Hi Marta, we have an order to quote from an integrator who is fitting out a hydropower company's survey boat. The site has water intakes in a mountain lake and outfalls in the fjord below, so the same machine works in fresh, brackish and salt water, down to 200 m. They want a fibre-guided inspection vehicle that swims out from the boat, plus the launcher that their deck crane lowers it in. They'd take about twenty a year. It has to reach places 1.5 km from the boat, do 3 m/s, run for 50 minutes, and also hover and change depth on the spot. It must fit through a 450 mm round opening in the intake screens. The camera should look from side to side, and from the bed to overhead, without turning the vehicle.

On deck there's a strip 2.2 m by 0.4 m for the launcher with the vehicle in it. The crane takes 80 kg at that reach, through a 19 mm bow shackle, and the boat rolls, so count on snatches of 2.5 times the weight. The launcher opens from the boat's 24 V supply, or by hand, and must never drop the vehicle while it hangs, whoever presses the button. Someone in a dinghy must be able to stop every drive without tools. The crew needs to fit fresh fibre between dives without opening anything that has to stay dry.

It can sell as a premium product; losing one costs more than building it well. We're a small machining and assembly shop, and twenty a year won't pay for moulds or press tools. Two fitters will build and service them, so keep the number of different drives low.

# The design

**What has to swim, and what stays on the boat**

At 200 m the sea presses with 1,025 × 9.81 × 200 = 2.0 MPa. That sizes everything dry. The 1.5 km reach decides the rest. If I feed power from the boat, even an 8 mm cable has 38 m² of skin at 1.5 km. Towed at 3 m/s with a friction coefficient of 0.004 it drags about 700 N, while the vehicle itself should need about 60 N. So the vehicle carries a battery. A bare 0.75 mm fibre towed from the boat would still add some 65 N and double the drag. The fibre therefore pays out from a pack in the vehicle's tail and lies still in the water.

I take a torpedo shape, 240 mm in diameter. For steering, one propeller with rudders is simplest, but rudders do nothing at a hover. Four stern propellers on the diagonals, 82 mm from the centreline, steer by difference in thrust at any speed. Opposite corners turn the same way and neighbours turn against each other, so their torques cancel. The thrusters' 58 mm flanges reach 111 mm from the axis, which just fits the rear bulkhead's 115 mm seat.

For depth I could hang a propeller on each flank. Two ducts of about 100 mm on a 240 mm hull make 440 mm, which leaves nothing in a 450 mm opening. So one vertical thruster sits in a 102 mm tunnel through the hull.

**A hull with a hole through it**

The hull is 6061-T6, turned from thick tube to a 6 mm wall. Hoop stress is 2.0 × 120 / 6 = 40 MPa. Buckling matters more: with 683 mm between the bulkheads, the short-cylinder formula gives about 6.6 MPa. A 4 mm wall would buckle near 2.4 MPa, too close for a tube with two mouths cut in it. Welding the tunnel in softens the aluminium there, so a band 140 mm long is left 12 mm thick, which halves the nominal stress to 20 MPa. But fore and aft the weld ends only 1 mm inside the band, and the soft zone runs some 30 mm further, into the 6 mm wall at 40 MPa. The band must be longer, unless a stress calculation shows that the thin wall holds.

A flat window would be cheaper than a dome, but the camera couldn't look sideways through it. The dome is turned from cast acrylic, 14 mm thick. The sea pushes it onto the nose housing with 91 kN; over its thinnest ring, at the neck, that is about 12 MPa. Its O-rings lie on a spigot inside it, so pressure closes the joint. Two nylon half rings only keep it from coming off.

**Five drives that are one drive**

All five propellers use the same cartridge, apart from its wet shaft: a 0.45 N m brushless motor, dry in an aluminium can, driving through a magnetic coupling. A lip seal on each shaft would face 2 MPa and wear. The coupling slips at 1 N m, above the motor's 0.9 N m peak. The sealing can between its magnets is titanium with a 0.9 mm wall, at 2.0 × 9.8 / 0.9 = 22 MPa. Titanium is non-magnetic and loses less to eddy currents than aluminium would.

The stern propellers have a 52 mm pitch. At 4,000 rpm they would advance 3.5 m/s, which leaves 13% slip at 3 m/s. With a drag coefficient of 0.3 on the hull's 0.045 m², drag is about 62 N, or 190 W. At 45% propeller efficiency that is some 415 W at the shafts, against 4 × 188 W rated.

Each stern shaft runs in plastic bushes in the tail's hub, which take the thrust. A slotted sleeve joins it to the cartridge's stub with 4 mm of float either way, so growth of the nylon tail doesn't load the coupling.

**A tail that comes off for fibre**

The tail is flooded. Eight screws free it whole, with fins, guard, shafts and propellers, and the dry hull stays shut. Behind it the fibre pack plugs into an optical connector. The fibre peels off the outside of the pack, under a shroud, and leaves through a tube that ends 200 mm behind the propellers. Two kilometres of 0.75 mm fibre fill 88% of the pack's volume. Perfect packing is 91%, so the winding has to be very regular. A trial winding must show that it fits; if not, the pack has to grow.

**Looking round inside a dome**

Pan and tilt cross at the dome's centre. Each gearmotor gives 0.5 N m, and a 72:20 gear stage makes that 1.8 N m at 50°/s, which I rate at 1.5 N m to allow for losses. If 2.5 kg of head sat 30 mm off its axis, it would need 0.74 N m. A pan motor meshed directly would sit 46 mm from the pan axis, inside the head's 98 mm sweep, so an idler gear moves it back to 118 mm.

**A latch that weight keeps shut**

A plain hook can be opened under load, which is exactly what the brief forbids. Instead, two 15.8 mm stainless cross bolts pass through the vehicle's two lifting eyes. Each hanging eye lies in a 10 mm neck, 2.9 mm deep. The vehicle's weight lies nearer the front eye, which carries 320 N of it; the rear one carries 180 N. To lift them over their shoulders takes about 1,110 N along the front bolt and 630 N along the rear one, before friction. The 300 N actuator gives at most 450 N for both bolts through its cam bar (30 mm of travel for 20). Once the vehicle floats up 5 mm, the bolts slide free. A spring closes the bar, and a grip opens it by hand.

In a 2.5 g snatch the front eye carries 800 N and the rear one 450 N. The 10 mm aluminium spine that holds the forks sees 800 × 171 mm, or 75 MPa across its screw holes. I estimate 190 N m in each 36 × 3 mm rail, which would stay under 150 MPa even at its most drilled section, against a yield of about 275. Foam-lined saddles limit the sway. A formed cover shields the latch, and there is a hoop and a block at the stern.

**Making twenty**

Round pressure parts are turned, and brackets and forks are milled. The tail, fairing, guard and propellers are sintered from nylon powder, which gives closed curves without moulds. The cover is ASA, vacuum-formed over a pattern, so its sides must draw off. Trays are cut by laser, and the ASA fins are routed. Motors, couplings, gearmotors, sonar, camera, battery, connectors and actuator are bought. Wet aluminium is anodised or painted, and each bulkhead has a zinc anode.

**Wiring and closing up**

The battery sits low and forward: 38.4 V and 15 Ah, 576 Wh. The tunnel splits the hull, so power passes it in one trunk and signals in the other. Their connectors mate as four tie rods draw the bulkheads into the hull. The red stop plug holds a magnet over a sealed reed switch. Unscrewing it drops the converters and the main contactor, and leaves no live pole in the water.

Assembly runs from tested cartridges to the two equipped bulkheads, then the hull, nose and dome, and last the tail. The tunnel drive comes out downwards on four screws. On deck the launcher is lowered over the vehicle with its latch held open.

**Check against the brief**

- Depth 200 m: to be tested. The plain hull and sealing can hold by calculation. Creep and the notch at the dome's neck have yet to be worked out, like the stress at the welded tunnel mouths, and both places need a pressure test.
- Speed 3 m/s: to be tested, since drag and propeller efficiency are assumed.
- 50 minutes: 576 Wh lasts 0.83 h at 690 W, with no reserve for a cold or ageing battery. All four stern motors at rated torque take more than that and shorten the dive. To be tested; unless the draw proves lower, the battery must be larger.
- Reach 1.5 km: missed for a dive that swims back, met one way. Fibre also pays out on the way back and during the inspection. With 0.5 km kept for the inspection, which is what 2 km leaves at 1.5 km, the boat must come to the vehicle beyond (2 − 0.5) / 2 = 0.75 km. I'll ask the buyer whether it always can; if not, the pack must hold 2 × 1.5 + 0.5 = 3.5 km, in a longer tail.
- Hovering and changing depth on the spot: not shown. The tunnel thruster pushes 690 − 591 = 99 mm behind the centre of mass, so it also pitches the vehicle. Its thrust, and what the stern propellers must do to hold the trim, have to be calculated; control is to be tested.
- 450 mm opening: met; the vehicle passes a 383 mm circle, strobe and the guard's screw heads included.
- Camera: met with two. The yoke blocks the head's axis above about 60°, so a second, fixed camera with its own lamp looks straight up from the top fairing. It needs 2 × (90 − 60) = 60° of view in water and 10° of overlap on each side, so it has 80°; the strobe and the front eye stand about 60° off its axis, outside the 40° that it sees to each side. It sits on a hull port like the transponder's, and its picture goes through the computer's network. With its nut and lead it weighs about 0.3 N in the sea, which tips the vehicle by under 1°. To the sides and down, the head's axis clears to about 87°, and at full travel half the picture is lost.
- Deck strip: met, at 1.96 × 0.35 m.
- Crane: to be weighed. The model comes to about 71 kg dry, of which 20 kg is my estimate for the launcher; the pawl and any longer band, larger battery or longer fibre pack add to that. If a launch is broken off, a few litres of water in the tail and fairing come up too, so the lift must be slow enough for them to drain. It hangs from a 19 mm bow shackle.
- Snatches of 2.5 times the weight: the spine and rails hold a single one by calculation; fatigue at the rails' holes still needs a sum, and the whole lifting path is to be tested with a proof load.
- No drop while hanging: missed when the crane line goes slack. The latch holds while the vehicle's weight lies in the bolts' necks, but with a slack line and the button pressed, the vehicle might rise off them for a moment. A sprung pawl must also lock the latch bar, against button and hand, until a float lifts it in the water; on deck a cord does that for loading, and comes off before the lift. The pawl's place on the bar, its spring and the size of its float have to be worked out, and the slack line is to be tested with it. Release is to be tested too, because the vehicle is only about 3 N light in the sea and little force lifts it off the necks. The tunnel thruster can help.
- Opening by 24 V or by hand: both provided.
- Stop without tools: met. The vehicle's plug stops its seven drives, but the launcher's latch has its own supply from the boat. So a second magnetic stop plug of the same kind sits on the crown of the launcher's cover, about 0.25 m above the water when the vehicle floats, within reach of the dinghy. Its reed switch uses the two spare cores of the launcher's line; unscrewing the plug makes the latch control cut the supply aboard, and leaves no live pole in the water.
- Fresh fibre with the hull shut: met.
- Fresh and salt water: met only with a change of trim. Two 0.75 kg plates come out for fresh water, which leaves it about 6 N light; one comes out for brackish. Changing them means opening the hull, so that is a workshop job. Zinc protects little in fresh water, so anodes for it must be chosen too.
- No costly tooling, few drives: met, with simple forms for the cover and the hoop, and one type each of thruster cartridge, head gearmotor and latch actuator.
- Cost: not costed; parts and hours must be priced before we quote.

The launcher can't catch the vehicle at sea. Someone has to hook its eyes. That keeps the latch simple, but the choice stays open until the buyer says whether the crew can work so; if not, the launcher needs guides that lead the eyes into its forks. Nobody may lean out to do it: the vehicle is to come with a sling and a long pole, which puts the sling's snap hooks on from the deck with the propellers stopped. The hooks must be slim enough for the eyes' 20 mm opening. This is to be tried in a swell.

The model below has no pawl, sling, pole, longer band or longer fibre pack yet, nor the chocks for loading on deck. The pawl, the open calculations and the trial of the pole hooks hold up its release; the fibre and the way of recovery wait for the buyer's answers.

design.py (build123d, millimetres) builds the pieces and their assembly, and ends with product, the parts list, where each made piece names the folder of its shop programs. Its other words: bodies: what moves as one, the first standing still; joins: how the copies of a body hold; joints: a tree, each at 0 in the pose drawn; stops: copies that meet at the end of a range; loops: pins that close a linkage; couples: gears, screws, belts and cables; springs: their two ends; cables: drawn only; order: each copy with the way it comes from, and how far; show: about six seconds of the product at work; stands: false if it is held, hung or bolted down; along: threaded on before the wire is fixed; yearly: how many are made in a year; spec: the ratings, loads, sizes and flows of such a product; drives: what moves each axis; tools: tool points with their payload; balances: it walks, flies, swims or balances. Part 1 of 5:

FILE: design.py
"""X runs aft from the dome's tip, y to starboard, z up from the vehicle's axis; BOAT lifts all that to where it hangs.
Round pieces are built about their own z axis."""

from functools import cache
from math import acos, cos, degrees, hypot, pi, radians, sin, sqrt, tan
from typing import NamedTuple

from build123d import *


# ---------------------------------------------------------------- sizes: standards
PITCH = {3: 0.5, 4: 0.7, 5: 0.8, 6: 1, 8: 1.25, 10: 1.5, 12: 1.75}  # ISO 261 coarse
CLEAR = {3: 3.4, 4: 4.5, 5: 5.5, 6: 6.6, 8: 9}  # ISO 273 medium
CAP_HEAD = {3: 5.5, 4: 7, 5: 8.5, 6: 10, 8: 13}  # ISO 4762
KEY = {3: 2.5, 4: 3, 5: 4, 6: 5, 8: 6}
SINK = 2.24  # ISO 10642 head over thread
NUT = {4: (7, 3.2), 5: (8, 4.7), 6: (10, 5.2), 8: (13, 6.8), 12: (18, 6)}  # ISO 4032, M12 ISO 4035: across flats, height
CLINCH_HOLE, SHIM = 5.4, (8.1, 14, 1)  # self-clinching nut M4; DIN 988
WASHER, LARGE_WASHER = (6.4, 12, 1.6), {6: (6.4, 18, 1.6), 8: (8.4, 24, 2)}  # ISO 7089 M6, ISO 7093
THICK_WASHER = (6.4, 17, 3)  # DIN 7349 M6; keeps a bolt's tip off the floor of its dome nut
BEARING_696, BEARING_6800 = (6, 8.9, 15, 5), (10, 12.9, 19, 5)  # bore, inner ring, outside, width
JOURNAL_TIGHT, SEAT_TIGHT, SEAT_SLIP, DOWEL_TIGHT = 0.005, 0.01, 0.02, 0.02  # bearing fits k5, N7 and G7; holes for ISO 2338 m6 pins
EYE_RING, EYE_WIRE, EYE_RISE = 14, 8, 18  # DIN 580 and 582, M8: middle radius, section, centre over the seat
PORT_THREAD, PORT_HOLE, PORT_STEM_L, FINE = 12, 12.2, 13, 1  # M12 x 1 stems of the deck units

# ---------------------------------------------------------------- sizes: pressure hull
AXIS_Z = 700
HULL_D, HULL_BORE, SPIGOT_D = 240, 228, 227.9  # the spigots have 0.1 of play
R = HULL_D / 2
DOME_X, NOSE_END, HULL_X, TUNNEL_X, SEAM_X = 120, 305, 325, 690, 1070
DOME_WALL, DOME_SKIRT, DOME_LEAD = 14, 14, (1.2, 3)  # the skirt stands on its whole end, with 11 MPa at 200 m
DOME_SPIGOT, DOME_SPIGOT_Z, DOME_SEAL_ROOT, NOSE_BORE = 211.2, -4, 206.6, 200  # inside the dome: the sea presses it onto its rings, and warmth frees it
NECK_D, NECK_Z, NECK_CORNER, BEAD_D, KEEPER_ROOT, KEEPER_Z, KEEPER_PLAY = 233, (3, 8), 1, 236, 230, (18, 53), 0.2
SEAL_CORD, SEAL_ROOT, SEAL_W = 3.5, 222.5, 4.7  # the rings are drawn as fitted, stretched by 2.5%; 21% squeeze
SEAL_CLEAR, SEAL_RAMP, HULL_LAND = 231, 4, 6  # a ring of 229.5 passes the screw holes and notches free, then a ramp squeezes it
KEY_PIN, KEY_PIN_Z, KEY_ANGLE = (4, 8), 3, 270  # clocks each bulkhead in a notch of the hull
DOME_SEALS, FRONT_SEALS, REAR_SEALS = [0.5, 7.5], [6, 13.5, 68, 77], [7, 16]
FRONT_X, FRONT_L, FRONT_WEB, FRONT_BORE = 272, 84, 8, 200  # front bulkhead
REAR_X, REAR_L, REAR_RECESS, REAR_BORE = 1039, 53, 28, 212  # rear bulkhead
RIM_W, CONE_SEAT, RIM_BACK = 2, 230, (236, 3)  # a step under the cone backs the thin rim against 90 kN of end load
BAND_W, BAND_BORE = 140, 216  # stiffening band round the tunnel
WELD_BEVEL = 8  # round each mouth of the tunnel; the weld, which isn't drawn, fills it flush under the paint
TUNNEL_D, TUNNEL_BORE, MOUTH_D, MOUTH_Z = 122, 102, 114, 98
GRILLE_PITCH, GRILLE_BAR, GRILLE_DEPTH, GRILLE_FOOT = 20, 2.5, 6, 3
TIE_RODS = [(y, z) for y in (85, -85) for z in (22, -22)]
TIE_ROD_L, TIE_ROD_IN = 820, 14
FRONT_EYE, REAR_EYE = (315, 158), (1082, 122)  # x, and the height of the seat; shims that turn each eye fore and aft are left out
DOME_SCREW_X, JOINT_SCREW_X = 166, 297
SONAR_X, STROBE_X, TRANSPONDER_X, DECK_Z = 198, 250, 848, 119.3
SONAR_D, SONAR_TOP, SONAR_CAP, STROBE_D, STROBE_TOP = 56, 217, 8, 28, 228
TOP_CAMERA_X, TOP_CAMERA_D, TOP_CAMERA_TOP = 380, 36, 160  # sees what the head's yoke hides; strobe and eye stand 60 degrees off its axis
SOUNDER_D, SOUNDER_L, SOUNDER_AT = 28, 20, (162, 0, 148)  # the ranging sonar lies in the water, in the tower's front
ANODE, ANODE_ANGLE = (18, 22), 75
SHELL_WALL = 3  # sintered covers
FAIRING_FOOT = 84
FAIRING_ROWS = [(140, 24, 121), (175, 48, 130), (210, 62, 139), (245, 70, 149), (280, 74, 156), (315, 75, 157), (350, 75, 156), (385, 74, 151), (410, 70, 134), (425, 62, 121)]  # x, half width, top
TOWER_ROWS = [(106, 128, 296, 96), (135, 132, 290, 88), (162, 142, 283, 79), (182, 154, 278, 70), (191, 164, 273, 61)]  # z, front, back, width
BLISTER_X, BLISTER_L, BLISTER_R, BLISTER_CROWN = 798, 166, 41, 51

# ---------------------------------------------------------------- sizes: thrusters, from the closed end of the can
CAN_D, CAN_L, CAN_FLOOR, FLANGE_D, FLANGE_T, FLANGE_R = 46, 112, 10, 58, 5, 26
CAN_SEAT = CAN_L - FLANGE_T
CAN_SEAL_Z, LID_SEAL_Z = 98, 108
STATOR_D, STATOR_Z, STATOR_L, ROTOR_D, ROTOR_L, AIR_GAP = 38, 18, 40, 22, 32, 0.5
SHIELD_D, SHIELD_Z, SHIELD_T = 39, 61, 7
MOTOR_SHAFT_END, CUP_Z, CUP_FLOOR, CUP_END, CUP_D, CUP_BORE, CUP_SCREW_Z = 78, 69, 79, 102, 36, 30, 73
MAGNET_Z, MAGNET_L, OUTER_MAGNET_BORE, INNER_MAGNET_D = 82, 20, 22.4, 18.6
LID_Z, LID_D, LID_BORE, LID_SPIGOT_Z, LID_T, PILOT_D = 80, 21.4, 19.6, 104, 3, 26
CAP_Z, CAP_T, CAP_END, CAP_BOSS = 106, 5, 127, 20
SHAFT_D, SHAFT_Z, SHAFT_THREAD = 8, 83, 11
BUSH_D, BUSH_L, BUSH_FLANGE = 10, 10, 15
WET_SHAFT_D = SHAFT_D - 0.04  # ground to d7: a bush closes as it is pressed in, and swells in water
THRUST_ROOM = 2.5  # bush flange, 0.5 of end play, thrust washer
SET_COLLAR, CROSS_PIN = (8, 16, 8), (3, 16)  # DIN 705; ISO 2338
SLEEVE_L, SLEEVE_FLOAT = 32, 4  # a stern shaft slides this far either way on its thruster, so the nylon tail may grow and shrink
LEAD_R, PENETRATOR_L = 13, 12
PROP_HUB_D, PROP_HUB_L, PIN_Z = 20, 20, 3
PROP_ROWS = [(6, 15, 4), (15, 23, 3.6), (24, 31, 3), (33, 35, 2.5), (41, 31, 2.1), (46, 22, 1.8), (49, 11, 1.5)]  # radius, chord, thickness
STERN_PITCH, TUNNEL_PITCH, BLADE_EDGE = 52, 45, 1
STERN_OFFSET, STERN_PROP_X = 58, 1392
POD_Z, POD_ANGLE, STRUT_T, STRUT_W, STRUT_PLAY = -65, 45, 12, 12, 0.25
STAND_R, STAND_D = 44, 10  # the strut stands on two posts on the lower grille
STAY_W = 4  # two stays across the strut centre the propeller in the tunnel the other way
TUNNEL_LEAD_Z = -92

# ---------------------------------------------------------------- sizes: tail
CONE_X, CONE_END, CONE_ARC, CONE_ANGLE, CONE_WALL = SEAM_X + RIM_W, 1335, 300, 28, 4
FIN_T, FIN_TABS, FIN_START, FIN_KNEE, FIN_FLAT_X = 8, [(1150, 1180), (1260, 1290)], 1105, (1140, 126), 1390
KEEL_START, KEEL_KNEE = 1230, (1248, 136)
KEEL_WEIGHTS, KEEL_WEIGHT = [(1284, 116, 0), (1340, 114, 90)], (52, 34, 3)  # x, radius, angle; length, width, thickness
STRIP_X, STRIP_L, STRIP_T = 1302, 70, 1.5
GUARD_X, GUARD_W, GUARD_R, GUARD_T = 1398, 24, 147, 5
HUB_D, HUB_END, HUB_SLOT_R, HUB_SPIGOT = 40, 1426, 16, 24
BOSS_X, BOSS_D, BOSS_NOSE = 1325, 20, 16
OUTLET_END, OUTLET_D, OUTLET_TIP, OUTLET_THREAD, OUTLET_PITCH, OUTLET_STUD = 1612, 36, 14, 16, 1.5, 35
INSERT_D = 20
PLUG_X, PLUG_Y, PLUG_Z, PLUG_SEAT, PLUG_L, PLUG_BOSS, PLUG_STEM = 1112, -133, 48, -113, 56, 17, 24
PACK_D, PACK_BORE, PACK_L, PACK_Z = 112, 44, 120, 20  # as heavy as the water that takes its place, so the trim stays
SHROUD_D, SHROUD_L, FUNNEL_L, SHROUD_LUG, SHROUD_LEG = 122, 130, 70, 70, 27
SHROUD_WALL, SHROUD_LIP, BOBBIN_KEY, BOBBIN_PLAY = 2, 2, 8, 0.3  # the fibre runs off between pack and wall; a lip holds the bobbin down, and a key stops it turning
WET_PLUG = (18, 40)  # a bulkhead connector with its plug

# ---------------------------------------------------------------- sizes: trays, from their bulkheads
TRAY_L, TRAY_W, TRAY_T, TRAY_LIP, TRAY_LIP_W, TRAY_WINDOW = 295, 170, 3, 28, 140, (104, 24, 132)
TRAY_SCREWS = [(50, 18), (-50, 18)]
BATTERY, BATTERY_U, BATTERY_PAD_T, PAD_GAP = (266, 126, 76), 158, 2, 1.4  # forward and low, to balance the stern motors
XT90, XT90_NOSE, XT90_KEY, XT90_PITCH, XT90_AT = (22, 11, 24), (18.6, 8.2, 10), 2.5, 11, (-43, -13)  # the battery's plug: its body, its keyed nose, its poles; y and z
XT90_TIGHT = 0.04  # its nose over the socket
STRAP_X, STRAP_W, STRAP_T, STRAP_Y, CRATE_SPINE, CRATE_TAB = 65, 30, 2, 77, 40, 26
STRAP_DEPTH = PAD_GAP + BATTERY[2]
TRIM_PLATES, TRIM_T, TRIM_BLOCK_T, TRIM_TOP, TRIM_RELIEF, TRIM_BOLTS = 6, 8, 20, -35, 41, [(45, -68), (-45, -68)]  # it floats level so; the keel weights trim it finely
TRIM_BOLT_L, SALT_PLATES = 70, 2  # salt plates lie at the centre of buoyancy: one is left out in brackish water and both in fresh, with shorter screws
SUPPORT_T, PLATE_INSERT_D = 8, 9
TRUNK_AT, TRUNK_D, TRUNK_BORE, TRUNK_EAR, TRUNK_FOOT = (79, 46), 30, 24, 19, 3
DRAWER_L, DRAWER_DEPTH, DRAWER_TAIL = 29, 20, 12  # the blind-mate connector between the trays
LEAK_PROBE, BILGE_Z = (20, 10, 4), -112.8
UNITS = {"Motor driver": (50, 28, 16), "Contactor": (40, 38, 44), "Main fuse": (40, 22, 22), "Feed fuse": (30, 14, 14), "Bus block": (60, 20, 18),
         "Computer": (90, 60, 28), "Fibre converter": (70, 46, 22), "Inertial unit": (30, 26, 14)}
REAR_UNITS = [*[("Motor driver", 160, v, 0) for v in (-51, 51, 17, -17)], ("Fibre converter", 52, 0, 90), ("Bus block", 215, 0, 90), ("Contactor", 258, -32, 90)]
FRONT_UNITS = [("Motor driver", 262, 24, 90), ("Computer", 182, 36, 0), ("Inertial unit", 50, 48, 0), ("Main fuse", 272, -48, 90), ("Feed fuse", 250, -48, 90)]
BOARD_T, BOARD_Z, BOARD_INSET = 1.6, 10, 4
POWER_BOARD, POWER_BOARD_AT = (110, 66), (182, -36)
HEAD_BOARD, HEAD_BOARD_AT = (60, 90), (52, -22)
POWER_SOCKETS = {"supply": (47, -12), "coil": (47, 12), "plug": (32, -27), "computer": (-36, 27), "head": (-48, -8)}
HEAD_SOCKETS = {"supply": (24, -24), "link": (24, 22), "video": (24, 32.5), "leak": (24, 2), "pan motor": (-24, -31), "pan encoder": (-24, -17), "tilt motor": (-24, -2), "tilt encoder": (-24, 12),
                "sensors": (-24, 29), "starboard lamp": (-6, 39), "port lamp": (8, 39)}

# ---------------------------------------------------------------- sizes: head, from the dome's centre
MODULE, WHEEL_TEETH, PINION_TEETH, GEAR_W, BACKLASH, GEAR_HUB = 1, 72, 20, 5, 0.08, 7
IDLER_X = MODULE * WHEEL_TEETH
PINION_GAP = MODULE * (WHEEL_TEETH + PINION_TEETH) / 2
PAN_MOTOR_X, TILT_MOTOR_ANGLE = IDLER_X + PINION_GAP, 20
GEARMOTOR_D, GEARMOTOR_L, GEARMOTOR_SHAFT, GEARMOTOR_HOLES, MOTOR_WEB = 25, 62, 4, 8.5, 4
ENCODER_D, ENCODER_L, ENCODER_SHAFT, TILT_ENCODER_Y = 22, 13, 6, 62
PAN_SENSOR, PAN_SENSOR_EAR, SENSOR_MAGNET = (20, 38, 6), 15, (6, 2.5)
PIVOT_PRESS, PIVOT_COLLAR, PIVOT_COLLAR_D, PIVOT_JOURNAL = 8, 4, 12.6, 23
BAR_Z, BAR_T, BAR_W = 54, 8, 24
BRACKET_Z, BRACKET_T, BRACKET_W, BRACKET_NOSE = 63, 13, 54, 16
STOP_R, STOP_BACK = 22, 4  # pins meet their shoulders at 95 degrees
CRADLE_HALF, CRADLE_R, CRADLE_FACE, CRADLE_BACK, CRADLE_TOP, CHIN_BACK, CHIN_Z, CHIN_LAMP_Z = 33, 28, -32, 14, 22, -6, -58, -42
ARM_Y, ARM_T, ARM_W, ARM_LEAD_Z, ARM_LEAD_D = CRADLE_HALF + PIVOT_COLLAR, 8, 54, 44, 11
CHEEK_R, CHEEK_TOP, CHEEK_SCREWS = 98, 50, [(16, 42), (-16, 42)]
CAMERA_D, CAMERA_BACK, CAMERA_LEAD_Y, LASER_D, LASER_AT, LASER_BACK, SENSOR_FRONT, SENSOR_SCREW_X = 32, 10, 20.5, 10, (23, -24), -8, -38, -19
LASER_LEAD_AT, LASER_LEAD_D = (21, -21.5), 3
LAMP_D, LAMP_L, LAMP_SEAT, LAMP_WAY, LAMP_FINS = 24, 10, 87, (-1, 1, -0.2), (20, 14)
HEAD_RANGE = 90

# ---------------------------------------------------------------- sizes: launcher
DECK, SHELL_T, SHELL_FLARE = 222, 4, 8  # top of the flange
SHELL_ENDS, SHELL_HALF, SHELL_RISE, SHELL_SUNK, BRIM_HALF, BRIM_END = (-10, 1532), 132, 168, 10, 172, 208
VENT_D, VENT_ANGLE = 50, 48
WINDOW_X, WINDOW_Z, WINDOW = 824, 24, (38, 14)
RAIL_D, RAIL_WALL, RAIL_EDGE, RAIL_Y, RAIL_Z, RAIL_ENDS = 36, 3, 0.5, 152, 186, (-85, 1590)
SHELL_BOLTS, BRIDLE_BOLTS, HOOP_BOLTS = (402, 644, 886, 1096), (84, 1365), (1305, 1425, 1505)
MEMBERS, MEMBER_T, MEMBER_H, MEMBER_HOLE_Y, MEMBER_PAD = (-68, 486, 744, 1017, 1276, 1544), 15, 28, 45, (64, 10)
SADDLES, SADDLE_HALF, SADDLE_FOOT, SADDLE_T, PAD_T = (486, 1017), 56, 53, 20, 4
HOOP_X, HOOP_L, HOOP_H, HOOP_HALF, HOOP_T, HOOP_BEND = 1255, 280, 415, 133, 4, 5
CLAMP_STRIP = (150, 20, 2)
BLOCK_X, BLOCK_W, BLOCK_Z, BLOCK_T = (1472, 1634), 128, 100, 26
U_BOLT_X, U_BOLT_SPAN, U_BOLT_H, U_POST = 701, 60, 58, 17
CROWN_HOLE_X, CROWN_HOLE_D = 620, 12.5  # for the socket of the latch's stop plug
SPINE_X, SPINE_Y, SPINE_T = (282, 1100), (-100, 22), 10
MEMBER_TOP = RAIL_Z + MEMBER_H / 2
SPINE_Z = MEMBER_TOP + MEMBER_PAD[1]
LATCH_Z, LATCH_Y, LATCH_W, LATCH_T, LATCH_X = SPINE_Z + SPINE_T, -62, 46, 5, (272, 1140)
LATCH_TRAVEL, BOLT_TRAVEL, BOLT_D, BOLT_PLAY, BOLT_TIP, PEG_D, PEG_Y = 30, 20, 16, 0.2, 14, 10, -52
BOLT_NECK, LOCK_LIFT = 10, 5  # a hanging eye lies in its bolt's neck; the vehicle must float up by this much before the bolt can pass
GUIDE_PIN, GUIDE_X, GRIP_X = (8, 45), 23, 1125
FORK_T, FORK_Y, FORK_GAP, FORK_SCREWS = 24, (-100, 22), 10, (-92, -30, 13.5)  # 95 of guide for a peg that is pushed 77 off the bolt
FORK_THROAT, FORK_FOOT = 6, 17  # below the bolt's axis: between them the gap flares at 45 degrees
PEG_WAY, PEG_IN = 36, 6
BRIDGES, BRIDGE_T, BRIDGE_W, BRIDGE_H, BRIDGE_SCREW, RAM_Z = (345, 660, 770, 1030), 20, 70, 46, 29, 28
LUG_X, LUG_T, LUG_W, SPRING_D, SPRING_WIRE, SPRING_FREE, SPRING_SEAT = 690, 24, 32, 24, 2, 94, 3
ACTUATOR_D, ACTUATOR_L = 40, 130
POINTER_D, POINTER_TIP, POINTER_FOOT, POINTER_THREAD = 5, -123, 0.2, 12
LINE_SLIT, LINE_SCREW_Z, LINE_SCREW_SEAT = 2, 11.5, 7
LINE_D, LINE_CLAMP_X, TAPES = 14, 8, [(-48, 38), (98, 192)]
ROPE_D, APEX, SHACKLE_AT = 9, (614, 0, 1352), (596, 0, 1572)
HANK_ENDS = (634, 78, 447), (899, -66, 414)


# ---------------------------------------------------------------- places
def facing(at, way, x_way=None):
    """A place at a point, with its z along way."""
    return Plane(at, x_dir=x_way, z_dir=way).location


def on_face(points, z, up=1):
    return [facing((x, y, z), (0, 0, up), (1, 0, 0)) for x, y in points]


def on_circle(r, z, angles, up=1):
    return on_face([(r * cos(radians(a)), r * sin(radians(a))) for a in angles], z, up)


def on_round(r, z, angles):
    return [facing((r * cos(radians(a)), r * sin(radians(a)), z), (cos(radians(a)), sin(radians(a)), 0), (0, 0, 1)) for a in angles]


def raised(places, by):
    return [place * Pos(0, 0, by) for place in places]


def moved(frame, places):
    return [frame * place for place in places]


def station(x):
    """The frame of a hull section: z aft, y up."""
    return BOAT * Plane.YZ.offset(x).location


def cone_r(x):
    """The tail's radius: an arc, then a straight cone."""
    knee = CONE_ARC * sin(radians(CONE_ANGLE))
    run = min(x - CONE_X, knee)
    return R - CONE_ARC + sqrt(CONE_ARC**2 - run**2) - (x - CONE_X - run) * tan(radians(CONE_ANGLE))


BOAT = Pos(0, 0, AXIS_Z)
HEAD = BOAT * Pos(DOME_X, 0, 0)
TUNNEL = BOAT * Pos(TUNNEL_X, 0, 0)
POD = TUNNEL * Rot(0, 0, POD_ANGLE)
REAR_FACE = REAR_X + REAR_L
DIAGONALS, QUARTERS, SIXTHS, EIGHTHS = (45, 135, 225, 315), (0, 90, 180, 270), range(30, 360, 60), [22.5 + 45 * k for k in range(8)]
STERN_R = STERN_OFFSET * sqrt(2)
STERN_SEATS = [Rot(0, 0, a) * Pos(STERN_R, 0, 0) * Rot(0, 0, 180) for a in DIAGONALS]
THRUSTERS = [*[station(REAR_FACE - CAN_SEAT) * seat for seat in STERN_SEATS], POD * Pos(0, 0, POD_Z)]
STERN_PROP_Z, TUNNEL_PROP_Z = STERN_PROP_X - REAR_FACE + CAN_SEAT, CAP_END + THRUST_ROOM
PROPS = [frame * Pos(0, 0, z) for frame, z in zip(THRUSTERS, [STERN_PROP_Z] * 4 + [TUNNEL_PROP_Z])]
MOUNT_ANGLES, LID_ANGLES = (0, 120, 240), (60, 180, 300)
STRUT_Z = POD_Z + CAN_SEAT - STRUT_T / 2
TRAYS = [BOAT * Pos(FRONT_X + FRONT_WEB, 0, 0), BOAT * Pos(REAR_X + REAR_RECESS, 0, 0) * Rot(0, 0, 180)]
FINS = [BOAT * Rot(a, 0, 0) * Pos(CONE_X, 0, 0) for a in QUARTERS]  # starboard, top, port, keel
SIDES = (-1, 1)


# ---------------------------------------------------------------- features
class Holes(NamedTuple):
    """A pattern of like holes; each place's z points out of the work."""
    places: list
    d: float
    depth: float
    through: bool = True
    thread: float = 0  # tapped length
    pitch: float = 0
    sink: float = 0  # diameter of a 90 degree countersink
    fit: bool = False  # reamed or bored, H7
    flat: bool = False  # flat floor


def tapped(places, size, length, through=False, pitch=0):
    pitch = pitch or PITCH[size]
    return Holes(places, size, length if through else length + 3 * pitch, through, length, pitch)


def sunk(places, size, depth):
    return Holes(places, CLEAR[size], depth, sink=SINK * size)


def seat(places, d, depth, fit=False):
    return Holes(places, d, depth, False, fit=fit, flat=True)


DOWN, UP = (Align.CENTER, Align.CENTER, Align.MAX), (Align.CENTER, Align.CENTER, Align.MIN)


def drill(*patterns):
    for holes in patterns:
        r, over = holes.d / 2, 0.2
        mouth = [(holes.sink / 2, over), (holes.sink / 2, 0), (r, r - holes.sink / 2)] if holes.sink else [(r, over)]
        if holes.thread and not holes.through:
            floor = [(r, -holes.thread), (r - holes.pitch / 2, -holes.thread), (r - holes.pitch / 2, -holes.depth)]
        else:
            floor = [(r, -holes.depth)]
        cutter = Solid.revolve(Face(Plane.XZ * Wire.make_polygon([(0, over), *mouth, *floor, (0, -holes.depth)])), 360, Axis.Z)
        with Locations(*holes.places):
            add(cutter, rotation=(0, 0, 37), mode=Mode.SUBTRACT)


def lathe_section(outside, inside=(), start=0, grooves=(), lead=0.5):
    """Half section on XZ. outside, inside: steps (diameter, end) from start, a cone with its last diameter as a third; grooves: (root diameter, middle, width).

    Square edges get a lead-in.
    """
    def corners(steps):
        ends = [p for (d, end, *cone), begin in zip(steps, [start, *(step[1] for step in steps)]) for p in (Vector(d / 2, begin), Vector((cone or [d])[0] / 2, end))]
        return [p for p, before in zip(ends, [None, *ends]) if p != before]
    ring = corners(outside) + corners(inside or [(0, outside[-1][1])])[::-1]
    points = []
    for before, here, after in zip(ring[-1:] + ring, ring, ring[1:] + ring[:1]):
        a, b = before - here, after - here
        broken = lead and here.X and a.cross(b).Z < 0 and abs(a.dot(b)) < 1e-6 and min(a.length, b.length) >= 2.4 * lead
        points += [here + a.normalized() * lead, here + b.normalized() * lead] if broken else [here]
    with BuildSketch(Plane.XZ) as section:
        Polygon(*points, align=None)
        for root, middle, width in grooves:
            with Locations((root / 2, middle)):
                Rectangle(HULL_D, width, align=(Align.MIN, Align.CENTER), mode=Mode.SUBTRACT)
    return section.sketch


def turned(*steps, holes=(), **more):
    """A stepped round piece with its holes."""
    with BuildPart() as piece:
        revolve(lathe_section(*steps, **more), Axis.Z)
        drill(*holes)
    return piece.part


def plate(outline, thickness, holes=()):
    """A flat piece from z = 0 up, with its holes."""
    with BuildPart() as piece:
        extrude(outline, thickness, dir=(0, 0, 1))
        drill(*holes)
    return piece.part


def rounded_outline(length, width, radius=2):
    with BuildSketch() as outline:
        RectangleRounded(length, width, radius)
    return outline.sketch


def seal_grooves(middles, root=SEAL_ROOT):
    return [(root, z, SEAL_W) for z in middles]


def hull_room(radius=R + 0.1):
    """What a deck fitting gives up to the hull under it."""
    Cylinder(radius, SEAM_X, rotation=(0, 90, 0), mode=Mode.SUBTRACT)


def deck_port(x):
    places = on_round(R, x, [90])
    return [seat(places, 22, R - DECK_Z), Holes(raised(places, DECK_Z - R), PORT_HOLE, 6)]


# ---------------------------------------------------------------- pressure hull
@cache
def make_dome():
    inner = R - DOME_WALL
    with BuildPart() as dome:
        with BuildSketch(Plane.XZ):
            Circle(R)
            Circle(inner, mode=Mode.SUBTRACT)
            Rectangle(R, R, align=(Align.MIN, Align.MAX), mode=Mode.INTERSECT)
            Polygon((inner, 0), (R, 0), (R, NECK_Z[0]), (NECK_D / 2, NECK_Z[0]), (NECK_D / 2, NECK_Z[1]), (BEAD_D / 2, NECK_Z[1]), (BEAD_D / 2, DOME_SKIRT),
                    (inner + DOME_LEAD[0], DOME_SKIRT), (inner, DOME_SKIRT - DOME_LEAD[1]), align=None)
            fillet(vertices().filter_by(lambda v: abs(v.X - NECK_D / 2) < 0.01), NECK_CORNER)
        revolve(axis=Axis.Z)
    return dome.part


JOINT_LAND, LAND_D = 12, SEAL_CLEAR - 0.1
DOME_SCREWS = on_round(R, DOME_SCREW_X - DOME_X, EIGHTHS)
JOINT_SCREWS = on_round(R, JOINT_SCREW_X - DOME_X, SIXTHS)
NOSE_HOLES = [tapped(raised(DOME_SCREWS, KEEPER_ROOT / 2 - R), 4, 8.5), sunk(JOINT_SCREWS, 5, 6.5), *deck_port(SONAR_X - DOME_X), *deck_port(STROBE_X - DOME_X)]


@cache
def make_nose_housing():
    length, flange = NOSE_END - DOME_X, KEEPER_Z[1]
    back = length - JOINT_LAND - 1
    outside = [(DOME_SPIGOT, DOME_SKIRT), (BEAD_D, flange), (HULL_D, length)]
    inside = [(NOSE_BORE, flange), (NOSE_BORE, flange + (HULL_BORE - NOSE_BORE) / 2, HULL_BORE), (HULL_BORE, back - SEAL_RAMP), (HULL_BORE, back, SEAL_CLEAR), (SEAL_CLEAR, length)]
    grooves = [*seal_grooves(DOME_SEALS, DOME_SEAL_ROOT), (KEEPER_ROOT, sum(KEEPER_Z) / 2, flange - KEEPER_Z[0])]
    return turned(outside, inside, start=DOME_SPIGOT_Z, grooves=grooves, lead=0.3, holes=NOSE_HOLES)


@cache
def make_dome_keeper():
    """Half a flush ring. Its lip lies in the dome's neck, and bears the 700 N at which the relief valve opens."""
    play, end = KEEPER_PLAY, KEEPER_Z[1] - KEEPER_PLAY
    inside = [(NECK_D + 2 * play, NECK_Z[1] - play), (BEAD_D + 2 * play, KEEPER_Z[0] + play), (KEEPER_ROOT, end)]
    with BuildPart() as keeper:
        revolve(lathe_section([(HULL_D, end)], inside, NECK_Z[0] + play), Axis.Z)
        split(bisect_by=Plane.ZX.offset(play))
        drill(sunk(DOME_SCREWS[:4], 4, R - KEEPER_ROOT / 2 + 0.5))
    return keeper.part


def key_pin_hole(z):
    return Holes(on_round(LAND_D / 2, z, [KEY_ANGLE]), KEY_PIN[0] - DOWEL_TIGHT, KEY_PIN[1] / 2, False, fit=True)


BRACKET_SCREWS = [(y, BRACKET_Z + BRACKET_T / 2) for y in (16, -16)]
FRONT_WAYS = [(y, 58) for y in (42, -42)]
FAIRING_ANGLES, EYE_SEAT = (60, 120), 0.5
FRONT_EYE_SEAT = on_round(R, FRONT_EYE[0] - FRONT_X, [90])
FRONT_ANODE, FRONT_KEY = on_round(R, FRONT_EYE[0] - FRONT_X, [ANODE_ANGLE]), key_pin_hole(HULL_X - FRONT_X + KEY_PIN_Z)
ROD_HOLES = Holes(on_face(TIE_RODS, FRONT_WEB), CLEAR[8], FRONT_WEB, sink=15)
FRONT_FACE_HOLES = [Holes(on_face(TRIM_BOLTS, 0, -1), CLEAR[8], FRONT_WEB), Holes(on_face(BRACKET_SCREWS, 0, -1), CLEAR[5], FRONT_WEB),
                    Holes(on_face(FRONT_WAYS, 0, -1), 25, FRONT_WEB), Holes(on_face(TRAY_SCREWS, 0, -1), CLEAR[4], FRONT_WEB)]
FRONT_RIM_HOLES = [tapped(on_round(LAND_D / 2, JOINT_SCREW_X - FRONT_X, SIXTHS), 5, 8.5), seat(FRONT_EYE_SEAT, 19, EYE_SEAT),
                   tapped(raised(FRONT_EYE_SEAT, -EYE_SEAT), 8, 13), tapped(on_round(R, FRONT_EYE[0] - FRONT_X, FAIRING_ANGLES), 4, 9), tapped(FRONT_ANODE, 6, 9.5), FRONT_KEY]


@cache
def make_front_bulkhead():
    outside = [(SPIGOT_D, NOSE_END - JOINT_LAND - FRONT_X), (LAND_D, NOSE_END - FRONT_X), (HULL_D, HULL_X - FRONT_X), (LAND_D, HULL_X - FRONT_X + HULL_LAND), (SPIGOT_D, FRONT_L)]
    return turned(outside, [(56, FRONT_WEB), (FRONT_BORE, FRONT_L)], grooves=seal_grooves(FRONT_SEALS), holes=[ROD_HOLES, *FRONT_FACE_HOLES, *FRONT_RIM_HOLES])


HULL_HOLES = deck_port(TRANSPONDER_X - HULL_X) + deck_port(TOP_CAMERA_X - HULL_X)
HULL_TUNNEL_D = TUNNEL_D + 0.1
NOTCH_W, NOTCH_L = KEY_PIN[0] + 0.15, KEY_PIN_Z + 0.5  # to the centre of its round end


@cache
def make_middle_hull():
    length, middle, mouth = SEAM_X - HULL_X, TUNNEL_X - HULL_X, HULL_LAND + 1
    inside = [(SEAL_CLEAR, mouth), (SEAL_CLEAR, mouth + SEAL_RAMP, HULL_BORE), (HULL_BORE, middle - BAND_W / 2), (BAND_BORE, middle + BAND_W / 2),
              (HULL_BORE, length - mouth - SEAL_RAMP), (HULL_BORE, length - mouth, SEAL_CLEAR), (SEAL_CLEAR, length)]
    with BuildPart() as hull:
        revolve(lathe_section([(HULL_D, length)], inside), Axis.Z)
        with Locations((0, 0, middle)):
            Cylinder(HULL_TUNNEL_D / 2, 2 * HULL_D, rotation=(90, 0, 0), mode=Mode.SUBTRACT)
        chamfer(faces().filter_by(GeomType.CYLINDER).sort_by(SortBy.AREA)[-1].edges().filter_by(GeomType.BSPLINE), WELD_BEVEL)
        with BuildSketch(*[on_round(R, z, [KEY_ANGLE])[0] for z in (0, length)]):
            SlotCenterToCenter(2 * NOTCH_L, NOTCH_W)
        extrude(amount=HULL_BORE / 2 - R, mode=Mode.SUBTRACT)
        drill(*HULL_HOLES)
    return hull.part


GRILLE_SCREW_R, SPOT = (MOUTH_D + TUNNEL_BORE) / 4, 0.8
TUNNEL_LEAD = on_round(TUNNEL_D / 2, TUNNEL_LEAD_Z, [180])
TUNNEL_WALL = (TUNNEL_D - TUNNEL_BORE) / 2
TUNNEL_HOLES = [seat(TUNNEL_LEAD, 16, SPOT), tapped(raised(TUNNEL_LEAD, -SPOT), 8, TUNNEL_WALL, True, FINE),
                tapped([place for up in SIDES for place in on_circle(GRILLE_SCREW_R, up * MOUTH_Z, DIAGONALS, up)], 3, 6)]


def tunnel_section():
    end = R + 1
    return lathe_section([(TUNNEL_D, end)], [(MOUTH_D, -MOUTH_Z), (TUNNEL_BORE, MOUTH_Z), (MOUTH_D, end)], -end, lead=0)


@cache
def make_tunnel_tube():
    """Both edges of each end are broken by 0.25, which isn't drawn; the weld covers the outer one."""
    with BuildPart() as tube:
        revolve(tunnel_section(), Axis.Z)
        Cylinder(R, HULL_D, rotation=(0, 90, 0), mode=Mode.INTERSECT)
        drill(*TUNNEL_HOLES)
    return tube.part


GRILLE_SCREWS = on_circle(GRILLE_SCREW_R, MOUTH_Z + GRILLE_FOOT, DIAGONALS)
STAND_SCREWS = on_circle(STAND_R, MOUTH_Z + STRUT_T, (-POD_ANGLE, 180 - POD_ANGLE))


def tunnel_grille(lugs):
    """lugs: the screws of what stands on it."""
    with BuildPart() as grille:
        with BuildSketch(Plane.XY.offset(MOUTH_Z)):
            with GridLocations(GRILLE_PITCH, 0, 4, 1):
                Rectangle(GRILLE_BAR, MOUTH_D)
            with GridLocations(0, GRILLE_PITCH, 1, 4):
                Rectangle(MOUTH_D, GRILLE_BAR)
            Circle(GRILLE_SCREW_R, mode=Mode.INTERSECT)
        extrude(amount=R - MOUTH_Z)
        hull_room(R - GRILLE_DEPTH)
        revolve(lathe_section([(MOUTH_D - 0.5, R)], [(TUNNEL_BORE, R)], MOUTH_Z, lead=0), Axis.Z)
        for lug in raised(lugs, -STRUT_T):
            with Locations(lug):
                Cylinder(STAND_D, R - MOUTH_Z, align=UP)
        Cylinder(R - 0.3, HULL_D, rotation=(0, 90, 0), mode=Mode.INTERSECT)
        drill(Holes(GRILLE_SCREWS, CLEAR[3], GRILLE_FOOT), seat(raised(GRILLE_SCREWS, R - MOUTH_Z), 7.5, R - MOUTH_Z))
        if lugs:
            drill(Holes(lugs, CLEAR[4], STRUT_T), seat(raised(lugs, STRUT_T), 8, STRUT_T))
    return grille.part


@cache
def make_tunnel_grille():
    return tunnel_grille([])


@cache
def make_lower_grille():
    """It carries the tunnel's drive, which comes out with it from below"""
    return tunnel_grille(STAND_SCREWS)


REAR_WEB = REAR_L - REAR_RECESS
FIBRE_PORT, PLUG_PORT, RELIEF_PORT, VENT_PORT, DEPTH_PORT, REAR_ANODE = (0, -8), (-96, 0), (96, 0), (0, 78), (0, -78), (0, -100)
REAR_KEY = key_pin_hole(SEAM_X - REAR_X - KEY_PIN_Z)
REAR_EYE_SEAT = on_round(CONE_SEAT / 2, REAR_EYE[0] - REAR_X, [90])
SHROUD_SCREWS = [(SHROUD_LUG, 0), (-SHROUD_LUG, 0)]
REAR_WET_HOLES = [Holes(moved(Pos(0, 0, REAR_L), STERN_SEATS), CAN_D, REAR_WEB, fit=True, sink=CAN_D + 1.5),
                  tapped([seat_ * place for seat_ in STERN_SEATS for place in on_circle(FLANGE_R, REAR_L, MOUNT_ANGLES)], 3, 9),
                  tapped(on_face([FIBRE_PORT, PLUG_PORT, RELIEF_PORT], REAR_L), PORT_THREAD, REAR_WEB, True, FINE), tapped(on_face([VENT_PORT, DEPTH_PORT], REAR_L), 8, REAR_WEB, True, FINE),
                  tapped(on_face(SHROUD_SCREWS, REAR_L), 4, 9.5), tapped(on_face([REAR_ANODE], REAR_L), 6, 9.5)]
REAR_DRY_HOLES = [tapped(on_face(TIE_RODS, REAR_RECESS, -1), 8, TIE_ROD_IN + 1), tapped(on_face(TRAY_SCREWS, REAR_RECESS, -1), 4, 9)]
REAR_RIM_HOLES = [tapped(on_round(CONE_SEAT / 2, REAR_EYE[0] - REAR_X, EIGHTHS), 5, 9), seat(raised(REAR_EYE_SEAT, R - CONE_SEAT / 2), 19, R - CONE_SEAT / 2 + EYE_SEAT),
                  tapped(raised(REAR_EYE_SEAT, -EYE_SEAT), 8, 14)]


@cache
def make_rear_bulkhead():
    outside = [(SPIGOT_D, SEAM_X - REAR_X - HULL_LAND), (LAND_D, SEAM_X - REAR_X), (HULL_D, CONE_X - REAR_X), (RIM_BACK[0], CONE_X - REAR_X + RIM_BACK[1]), (CONE_SEAT, REAR_L)]
    return turned(outside, [(REAR_BORE, REAR_RECESS), (0, REAR_L)], grooves=seal_grooves(REAR_SEALS), holes=[*REAR_WET_HOLES, *REAR_DRY_HOLES, *REAR_RIM_HOLES, REAR_KEY])


POST_D, POST_STUD, COLLAR_BORE = 18, 11, 8.5
POST_H, COLLAR_H = FRONT_EYE[1] - R + EYE_SEAT, REAR_EYE[1] - CONE_SEAT / 2 + EYE_SEAT
POST_HOLES = [tapped(on_face([(0, 0)], POST_H), 8, 23)]


@cache
def make_eye_post():
    return turned([(8, 0), (POST_D, POST_H)], start=-POST_STUD, grooves=[(6.2, -1.25, 2.5)], holes=POST_HOLES)


@cache
def make_eye_collar():
    return turned([(POST_D, COLLAR_H)], [(COLLAR_BORE, COLLAR_H)])


def hump(x, half, top):
    """A full, round-shouldered section of the fairing."""
    turns = [pi * k / 14 for k in range(15)]
    points = [(half * cos(t) * abs(cos(t)) ** -0.25 if k != 7 else 0, FAIRING_FOOT + (top - FAIRING_FOOT) * abs(sin(t)) ** 0.75 * (0 < k < 14)) for k, t in enumerate(turns)]
    with BuildSketch(Plane.YZ.offset(x)) as section:
        with BuildLine():
            Spline(*points)
            Line(points[-1], points[0])
        make_face()
    return section.sketch


def tower_level(z, front, back, width):
    with BuildSketch(Plane.XY.offset(z)) as section:
        with Locations(((front + back) / 2, 0)):
            SlotOverall(back - front, width)
    return section.sketch


FAIRING_PAD = 12
FAIRING_SCREWS = [facing((FRONT_EYE[0], (R + FAIRING_PAD) * cos(radians(a)), (R + FAIRING_PAD) * sin(radians(a))), (0, cos(radians(a)), sin(radians(a)))) for a in FAIRING_ANGLES]


SOUNDER = facing(SOUNDER_AT, (-1, 0, 0))


def drains(x, half, d, rise):
    """An opening in each foot of a deck fitting, its centre so far over the hull."""
    with Locations((x, 0, sqrt(R**2 - half**2) + rise)):
        Cylinder(d / 2, HULL_D, rotation=(90, 0, 0), mode=Mode.SUBTRACT)


@cache
def make_top_fairing():
    w = SHELL_WALL
    with BuildPart() as tower_room:
        loft([tower_level(z - w, front + w, back - w, width - 2 * w) for z, front, back, width in TOWER_ROWS])
        with Locations(SOUNDER * Pos(0, 0, -w)):
            Cylinder(SOUNDER_D / 2 + w, 2 * SOUNDER_L, align=UP, mode=Mode.SUBTRACT)
    with BuildPart() as fairing:
        loft([hump(*row) for row in FAIRING_ROWS])
        loft([tower_level(*row) for row in TOWER_ROWS])
        loft([hump(x, half - w, top - w - 0.5) for x, half, top in FAIRING_ROWS[1:-1]], mode=Mode.SUBTRACT)
        add(tower_room.part, mode=Mode.SUBTRACT)
        with Locations(*FAIRING_SCREWS):
            Cylinder(7, FAIRING_PAD + 2, align=DOWN)
        hull_room()
        for x, d in ((SONAR_X, SONAR_D), (STROBE_X, STROBE_D), (FRONT_EYE[0], POST_D), (TOP_CAMERA_X, TOP_CAMERA_D)):
            drill(Holes(on_face([(x, 0)], SONAR_TOP), d + 1, SONAR_TOP - R + 10))
        drill(Holes(FAIRING_SCREWS, CLEAR[4], FAIRING_PAD + 2), seat(raised(FAIRING_SCREWS, 20), 9, 20))
        drill(seat(raised([SOUNDER], 2 * SOUNDER_L), SOUNDER_D + 0.3, 2 * SOUNDER_L), Holes([SOUNDER], 10, w + 1))
        drains(*FAIRING_ROWS[6][:2], 10, 1)
    return fairing.part


def teardrop(inset):
    nose = BLISTER_CROWN
    with BuildSketch(Plane.XY.offset(R - 2)) as section:
        with BuildLine():
            front = EllipticalCenterArc((nose, 0), nose - inset, BLISTER_R - inset, start_angle=90, arc_size=90)
            flank = TangentArc((nose, BLISTER_R - inset), (BLISTER_L - 6 - inset, 10 - inset), tangent=(1, 0))
            Polyline(flank @ 1, (BLISTER_L - 2 * inset, 0), front @ 1)
        make_face()
    return section.sketch


@cache
def make_blister():
    axis = Axis((0, 0, R - 2), (1, 0, 0))
    with BuildPart() as blister:
        revolve(teardrop(0).rotate(axis, -30), axis, 240)
        revolve(teardrop(SHELL_WALL).rotate(axis, -40), axis, 260, mode=Mode.SUBTRACT)
        hull_room(R + 0.05)  # bedded in elastic sealant, which is drawn without thickness
        drains(BLISTER_CROWN, BLISTER_R - SHELL_WALL, 6, 4.5)  # it floods just over its bead of sealant and vents at its crown, so that sound passes
        drill(Holes(on_face([(BLISTER_CROWN, 0)], R + BLISTER_R), 5, BLISTER_R))
    return blister.part


# ---------------------------------------------------------------- thrusters: five like cartridges, each with a magnetic coupling through a sealing can
CAN_LEAD = on_circle(LEAD_R, 0, [0], -1)
CAN_FLANGE_HOLES = [Holes(on_circle(FLANGE_R, CAN_L, MOUNT_ANGLES), CLEAR[3], FLANGE_T), tapped(on_circle(FLANGE_R, CAN_L, LID_ANGLES), 3, FLANGE_T, True)]
CAN_FLOOR_HOLES = [tapped(CAN_LEAD, 8, CAN_FLOOR, True, FINE)]
LID_TOP, CAP_TOP = CAN_L + LID_T, CAN_L + LID_T + CAP_T
LID_HOLES = [Holes(on_circle(FLANGE_R, LID_TOP, MOUNT_ANGLES + LID_ANGLES), CLEAR[3], LID_T)]
CAP_HOLES = [Holes(on_circle(FLANGE_R, CAP_TOP, MOUNT_ANGLES + LID_ANGLES), CLEAR[3], CAP_T)]
LOWER_BEARING_Z, MOTOR_BEARING_SEAT, FLAT = CAN_FLOOR - BEARING_696[3], BEARING_696[2] + SEAT_SLIP, 0.5
CUP_SCREW = on_round(9, CUP_SCREW_Z, [0])
CUP_HOLES = [tapped(CUP_SCREW, 3, 6.5, True)]


@cache
def make_motor_can():
    inside = [(0, LOWER_BEARING_Z - 1), (12, LOWER_BEARING_Z), (MOTOR_BEARING_SEAT, CAN_FLOOR), (STATOR_D - 2, STATOR_Z), (STATOR_D + 0.04, SHIELD_Z),
              (SHIELD_D, CAN_L - 2), (SHIELD_D, CAN_L, SHIELD_D + 1.5)]
    return turned([(CAN_D - 0.05, CAN_SEAT), (FLANGE_D, CAN_L)], inside, grooves=[(43, CAN_SEAL_Z, 2.7)], holes=CAN_FLANGE_HOLES + CAN_FLOOR_HOLES)


def shaft_flat(radius, start, end):
    with Locations((radius - FLAT, 0, start)):
        Box(radius, 2 * radius, end - start, align=(Align.MIN, Align.CENTER, Align.MIN), mode=Mode.SUBTRACT)


@cache
def make_motor_shaft():
    journal = BEARING_696[0]
    with BuildPart() as shaft:
        revolve(lathe_section([(journal + JOURNAL_TIGHT, CAN_FLOOR), (SHAFT_D - 0.04, SHIELD_Z - 0.2), (journal + JOURNAL_TIGHT, MOTOR_SHAFT_END)], start=LOWER_BEARING_Z, lead=0.3), Axis.Z)
        shaft_flat(journal / 2, CUP_Z, MOTOR_SHAFT_END)
    return shaft.part


@cache
def make_bearing_shield():
    end = SHIELD_Z + SHIELD_T
    return turned([(SHIELD_D - 0.04, end)], [(MOTOR_BEARING_SEAT, SHIELD_Z + BEARING_696[3]), (12, end)], SHIELD_Z, lead=0.3)


@cache
def make_coupling_cup():
    inside = [(BEARING_696[0] + 0.02, CUP_FLOOR), (CUP_BORE - 2, MAGNET_Z), (CUP_BORE + 0.04, CUP_END)]
    return turned([(18, CUP_FLOOR - 2.5), (CUP_D, CUP_END)], inside, CUP_Z, lead=0.3, holes=CUP_HOLES)


@cache
def make_sealing_can():
    outside = [(LID_D, LID_SPIGOT_Z), (SHIELD_D - 0.05, CAN_L), (FLANGE_D, LID_TOP)]
    return turned(outside, [(0, LID_Z + 2), (LID_BORE, CAP_Z - 0.5), (PILOT_D, LID_TOP)], LID_Z, [(36, LID_SEAL_Z, 2.7)], holes=LID_HOLES)


@cache
def make_thruster_cap():
    return turned([(PILOT_D - 0.05, LID_TOP), (FLANGE_D, CAP_TOP), (CAP_BOSS, CAP_END)], [(BUSH_D, CAP_END)], CAP_Z, holes=CAP_HOLES)


def pin_hole(prop_z):
    return [Holes(on_round(WET_SHAFT_D / 2, prop_z + PIN_Z, [0]), 2, WET_SHAFT_D, fit=True)]


SLEEVE_Z = TUNNEL_PROP_Z + SET_COLLAR[2] + SLEEVE_FLOAT
CROSS_PIN_ZS = SLEEVE_Z + 2 * SLEEVE_FLOAT, SLEEVE_Z + SLEEVE_L - 8
STUB_END = CROSS_PIN_ZS[0] + 5
STERN_SHAFT_Z = STUB_END + SLEEVE_FLOAT


def cross_pin_hole(z):
    return [Holes(on_round(WET_SHAFT_D / 2, z, [0]), CROSS_PIN[0] - DOWEL_TIGHT, WET_SHAFT_D, fit=True)]


def propeller_shaft(start, prop_z, holes=()):
    shoulder = prop_z + PROP_HUB_L - 2
    return turned([(WET_SHAFT_D, shoulder), (6, shoulder + SHAFT_THREAD + 1)], start=start, grooves=[(4.6, shoulder + 1, 2)], holes=[*pin_hole(prop_z), *holes])


@cache
def make_stub_shaft():
    return turned([(WET_SHAFT_D, STUB_END)], start=SHAFT_Z, lead=1, holes=cross_pin_hole(CROSS_PIN_ZS[0]))


@cache
def make_stern_shaft():
    """Its thrust goes into the hub's boss both ways: by the propeller ahead, and by a set collar astern."""
    return propeller_shaft(STERN_SHAFT_Z, STERN_PROP_Z, cross_pin_hole(CROSS_PIN_ZS[1]))


@cache
def make_tunnel_shaft():
    return propeller_shaft(SHAFT_Z, TUNNEL_PROP_Z)


SLEEVE_HOLES = [Holes(on_round(CROSS_PIN[1] / 2, CROSS_PIN_ZS[1], [0]), CROSS_PIN[0] + 0.3, CROSS_PIN[1])]

@cache
def make_shaft_sleeve():
    """Pinned to a stern shaft. Its flared slot finds the pin of the thruster's stub as the tail goes on."""
    d, bore, half, flare = CROSS_PIN[1], SHAFT_D + 0.3, CROSS_PIN[0] / 2 + 0.15, SLEEVE_FLOAT
    flank = [(half + flare, SLEEVE_Z), (half, SLEEVE_Z + flare), (half, CROSS_PIN_ZS[0] + SLEEVE_FLOAT + half)]
    with BuildPart() as sleeve_:
        revolve(lathe_section([(d, SLEEVE_Z + SLEEVE_L)], [(bore + flare, SLEEVE_Z + flare / 2, bore), (bore, SLEEVE_Z + SLEEVE_L)], SLEEVE_Z), Axis.Z)
        with BuildSketch(Plane.YZ):
            Polygon(*flank, *[(-y, z) for y, z in flank[::-1]], align=None)
        extrude(amount=d, both=True, mode=Mode.SUBTRACT)
        drill(*SLEEVE_HOLES)
    return sleeve_.part


def blade_section(radius, chord, thickness, pitch):
    lean = Vector(0, 2 * pi * radius, pitch).normalized()
    with BuildSketch(Plane((radius, 0, PROP_HUB_L / 2), x_dir=lean, z_dir=(1, 0, 0))) as section:
        with BuildLine():
            ThreePointArc((-chord / 2, BLADE_EDGE / 2), (0, thickness / 2), (chord / 2, BLADE_EDGE / 2))
            Line((chord / 2, BLADE_EDGE / 2), (chord / 2, -BLADE_EDGE / 2))
            ThreePointArc((chord / 2, -BLADE_EDGE / 2), (0, -thickness / 2), (-chord / 2, -BLADE_EDGE / 2))
            Line((-chord / 2, -BLADE_EDGE / 2), (-chord / 2, BLADE_EDGE / 2))
        make_face()
    return section.sketch


def propeller(blades, pitch):
    """A negative pitch is left-handed."""
    with BuildPart() as blade:
        loft([blade_section(*row, pitch) for row in PROP_ROWS])
    with BuildPart() as prop:
        revolve(lathe_section([(PROP_HUB_D, PROP_HUB_L)], lead=1), Axis.Z)
        with PolarLocations(0, blades):
            add(blade.part)
        drill(Holes(on_face([(0, 0)], PROP_HUB_L), SHAFT_D + 0.2, PROP_HUB_L))
        Box(15, 2.2, PIN_Z + 1, align=UP, mode=Mode.SUBTRACT)  # takes the drive pin
    return prop.part


@cache
def make_right_propeller():
    return propeller(3, STERN_PITCH)


@cache
def make_left_propeller():
    return propeller(3, -STERN_PITCH)


@cache
def make_tunnel_propeller():
    return propeller(4, TUNNEL_PITCH)


STRUT_END, STRUT_SCREWS = TUNNEL_BORE / 2 - STRUT_PLAY, on_circle(STAND_R, STRUT_T, (0, 180))
STRUT_FACE_HOLES = [Holes(on_face([(0, 0)], STRUT_T), CAN_D, STRUT_T, fit=True, sink=CAN_D + 1), tapped(on_circle(FLANGE_R, STRUT_T, MOUNT_ANGLES), 3, STRUT_T, True),
                    Holes(STRUT_SCREWS, CLEAR[4], STRUT_T)]
STAND_L = STRUT_Z - STRUT_T / 2 + MOUTH_Z
STAND_HOLES = [tapped(on_face([(0, 0)], z, up), 4, 10) for z, up in ((STAND_L, 1), (0, -1))]


@cache
def make_tunnel_strut():
    with BuildSketch() as outline:
        Circle(FLANGE_D / 2 + 1)
        Rectangle(TUNNEL_D, STRUT_W)
        Rectangle(STAY_W, TUNNEL_D)
        fillet([v for v in vertices() if hypot(v.X, v.Y) < STRUT_END], 6)
        Circle(STRUT_END, mode=Mode.INTERSECT)
    return plate(outline.sketch, STRUT_T, STRUT_FACE_HOLES)


@cache
def make_strut_post():
    return turned([(STAND_D, STAND_L)], holes=STAND_HOLES)


# ---------------------------------------------------------------- tail, from the seam
CONE_KNEE = CONE_X + CONE_ARC * sin(radians(CONE_ANGLE))
CONE_L = CONE_END - CONE_X
CONE_SCREWS = on_round(R - 0.3, REAR_EYE[0] - CONE_X, EIGHTHS)
PLUG_PLACE = facing((PLUG_SEAT, PLUG_Z, PLUG_X - CONE_X), (-1, 0, 0), (0, -1, 0))


def cone_section(inset=0):
    """Half of the tail's outline on XY: x aft from the seam, y the radius."""
    def point(x):
        slope = radians(CONE_ANGLE) * min((x - CONE_X) / (CONE_KNEE - CONE_X), 1)
        return x - CONE_X, cone_r(x) - inset / cos(slope)
    with BuildSketch() as section:
        with BuildLine():
            ThreePointArc(point(CONE_X), point((CONE_X + CONE_KNEE) / 2), point(CONE_KNEE))
            Polyline(point(CONE_KNEE), point(CONE_END), (CONE_L, 0), (0, 0), point(CONE_X))
        make_face()
    return section.sketch


@cache
def make_tail_cone():
    upright, seat_l = Plane.ZX, REAR_FACE - CONE_X + 1
    with BuildPart() as room:
        revolve(upright * cone_section(CONE_WALL), Axis.Z)
        with Locations((0, 0, seat_l)):
            Cylinder(R, CONE_L - seat_l - 14, align=UP, mode=Mode.INTERSECT)
    with BuildPart() as cone:
        revolve(upright * cone_section(), Axis.Z)
        add(room.part, mode=Mode.SUBTRACT)
        Cylinder(CONE_SEAT / 2 + 0.2, seat_l, align=UP, mode=Mode.SUBTRACT)
        Cylinder(RIM_BACK[0] / 2 + 0.3, RIM_BACK[1] + 0.5, align=UP, mode=Mode.SUBTRACT)
        with Locations(PLUG_PLACE):
            Cylinder(10, PLUG_BOSS, align=DOWN)
        drill(Holes(on_face([(0, 0)], CONE_L), HUB_SPIGOT + 0.3, 20), Holes(moved(Pos(0, 0, CONE_L), STERN_SEATS), SHAFT_D + 3, CONE_L - 60),
              sunk(CONE_SCREWS, 5, 6), seat(raised(CONE_SCREWS, 1), SINK * 5, 1),
              Holes(on_round(R, 55, [75, 105, 255, 285]), 6, 14), Holes([PLUG_PLACE], PORT_HOLE + 0.3, PLUG_BOSS))
        with BuildSketch(*on_round(R, 0, [90])):  # the tail slides off past the eye
            SlotCenterToCenter(2 * (REAR_EYE[0] - CONE_X), POST_D + 3)
        extrude(amount=-8, mode=Mode.SUBTRACT)
        for (start, end), angles in zip(FIN_TABS, (QUARTERS[:3], QUARTERS)):
            with Locations(*on_round(R, (start + end) / 2 - CONE_X, angles)):
                Box(end - start + 1.2, FIN_T + 0.3, R - cone_r(end) + 8, align=DOWN, mode=Mode.SUBTRACT)
    return cone.part


def fin_outline(start, knee, tabs):
    end = GUARD_X + GUARD_W
    corners = [(start, cone_r(start) - 5), (start, cone_r(start) + 1.5), knee, (FIN_FLAT_X, GUARD_R), (end, GUARD_R), (end, HUB_SLOT_R), (CONE_END - 20, HUB_SLOT_R)]
    with BuildSketch() as outline:
        Polygon(*[(x - CONE_X, r) for x, r in corners[::-1]], align=None)
        fillet(vertices().sort_by_distance((knee[0] - CONE_X, knee[1]))[0], 20)
        add(cone_section(-0.05), mode=Mode.SUBTRACT)
        for a, b in tabs:
            Polygon((a - CONE_X, cone_r(a) - CONE_WALL), (b - CONE_X, cone_r(b) - CONE_WALL), (b - CONE_X, cone_r(b) + 3), (a - CONE_X, cone_r(a) + 3), align=None)
    return outline.sketch


FIN_EDGE = Vector(FIN_FLAT_X - FIN_KNEE[0], GUARD_R - FIN_KNEE[1]).normalized()
STRIP_PLACE = facing(Vector(FIN_KNEE[0] - CONE_X, FIN_KNEE[1]) + FIN_EDGE * (STRIP_X - FIN_KNEE[0]), (-FIN_EDGE.Y, FIN_EDGE.X, 0), FIN_EDGE)
STRIP_HOLES = [(x, 0) for x in (STRIP_L / 2 - 12, 12 - STRIP_L / 2)]
GUARD_SCREW = facing((GUARD_X + GUARD_W / 2 - CONE_X, GUARD_R, 0), (0, 1, 0))
KEEL_PLACES = [Pos(x - CONE_X, r, 0) * Rot(0, 0, a) for x, r, a in KEEL_WEIGHTS]
KEEL_WEIGHT_HOLES = [(14, 0), (-14, 0)]
FIN_HOLES = [Holes([GUARD_SCREW, *moved(STRIP_PLACE, on_face(STRIP_HOLES, 0))], 2.3, 14, False)]
KEEL_HOLES = [Holes([GUARD_SCREW], 2.3, 14, False), Holes([place * hole for place in KEEL_PLACES for hole in on_face(KEEL_WEIGHT_HOLES, FIN_T / 2)], CLEAR[4], FIN_T)]


def fin(outline, holes):
    with BuildPart() as piece:
        extrude(outline, FIN_T / 2, both=True)
        drill(*holes)
    return piece.part


@cache
def make_fin():
    return fin(fin_outline(FIN_START, FIN_KNEE, FIN_TABS), FIN_HOLES)


@cache
def make_keel_fin():
    return fin(fin_outline(KEEL_START, KEEL_KNEE, FIN_TABS[1:]), KEEL_HOLES)
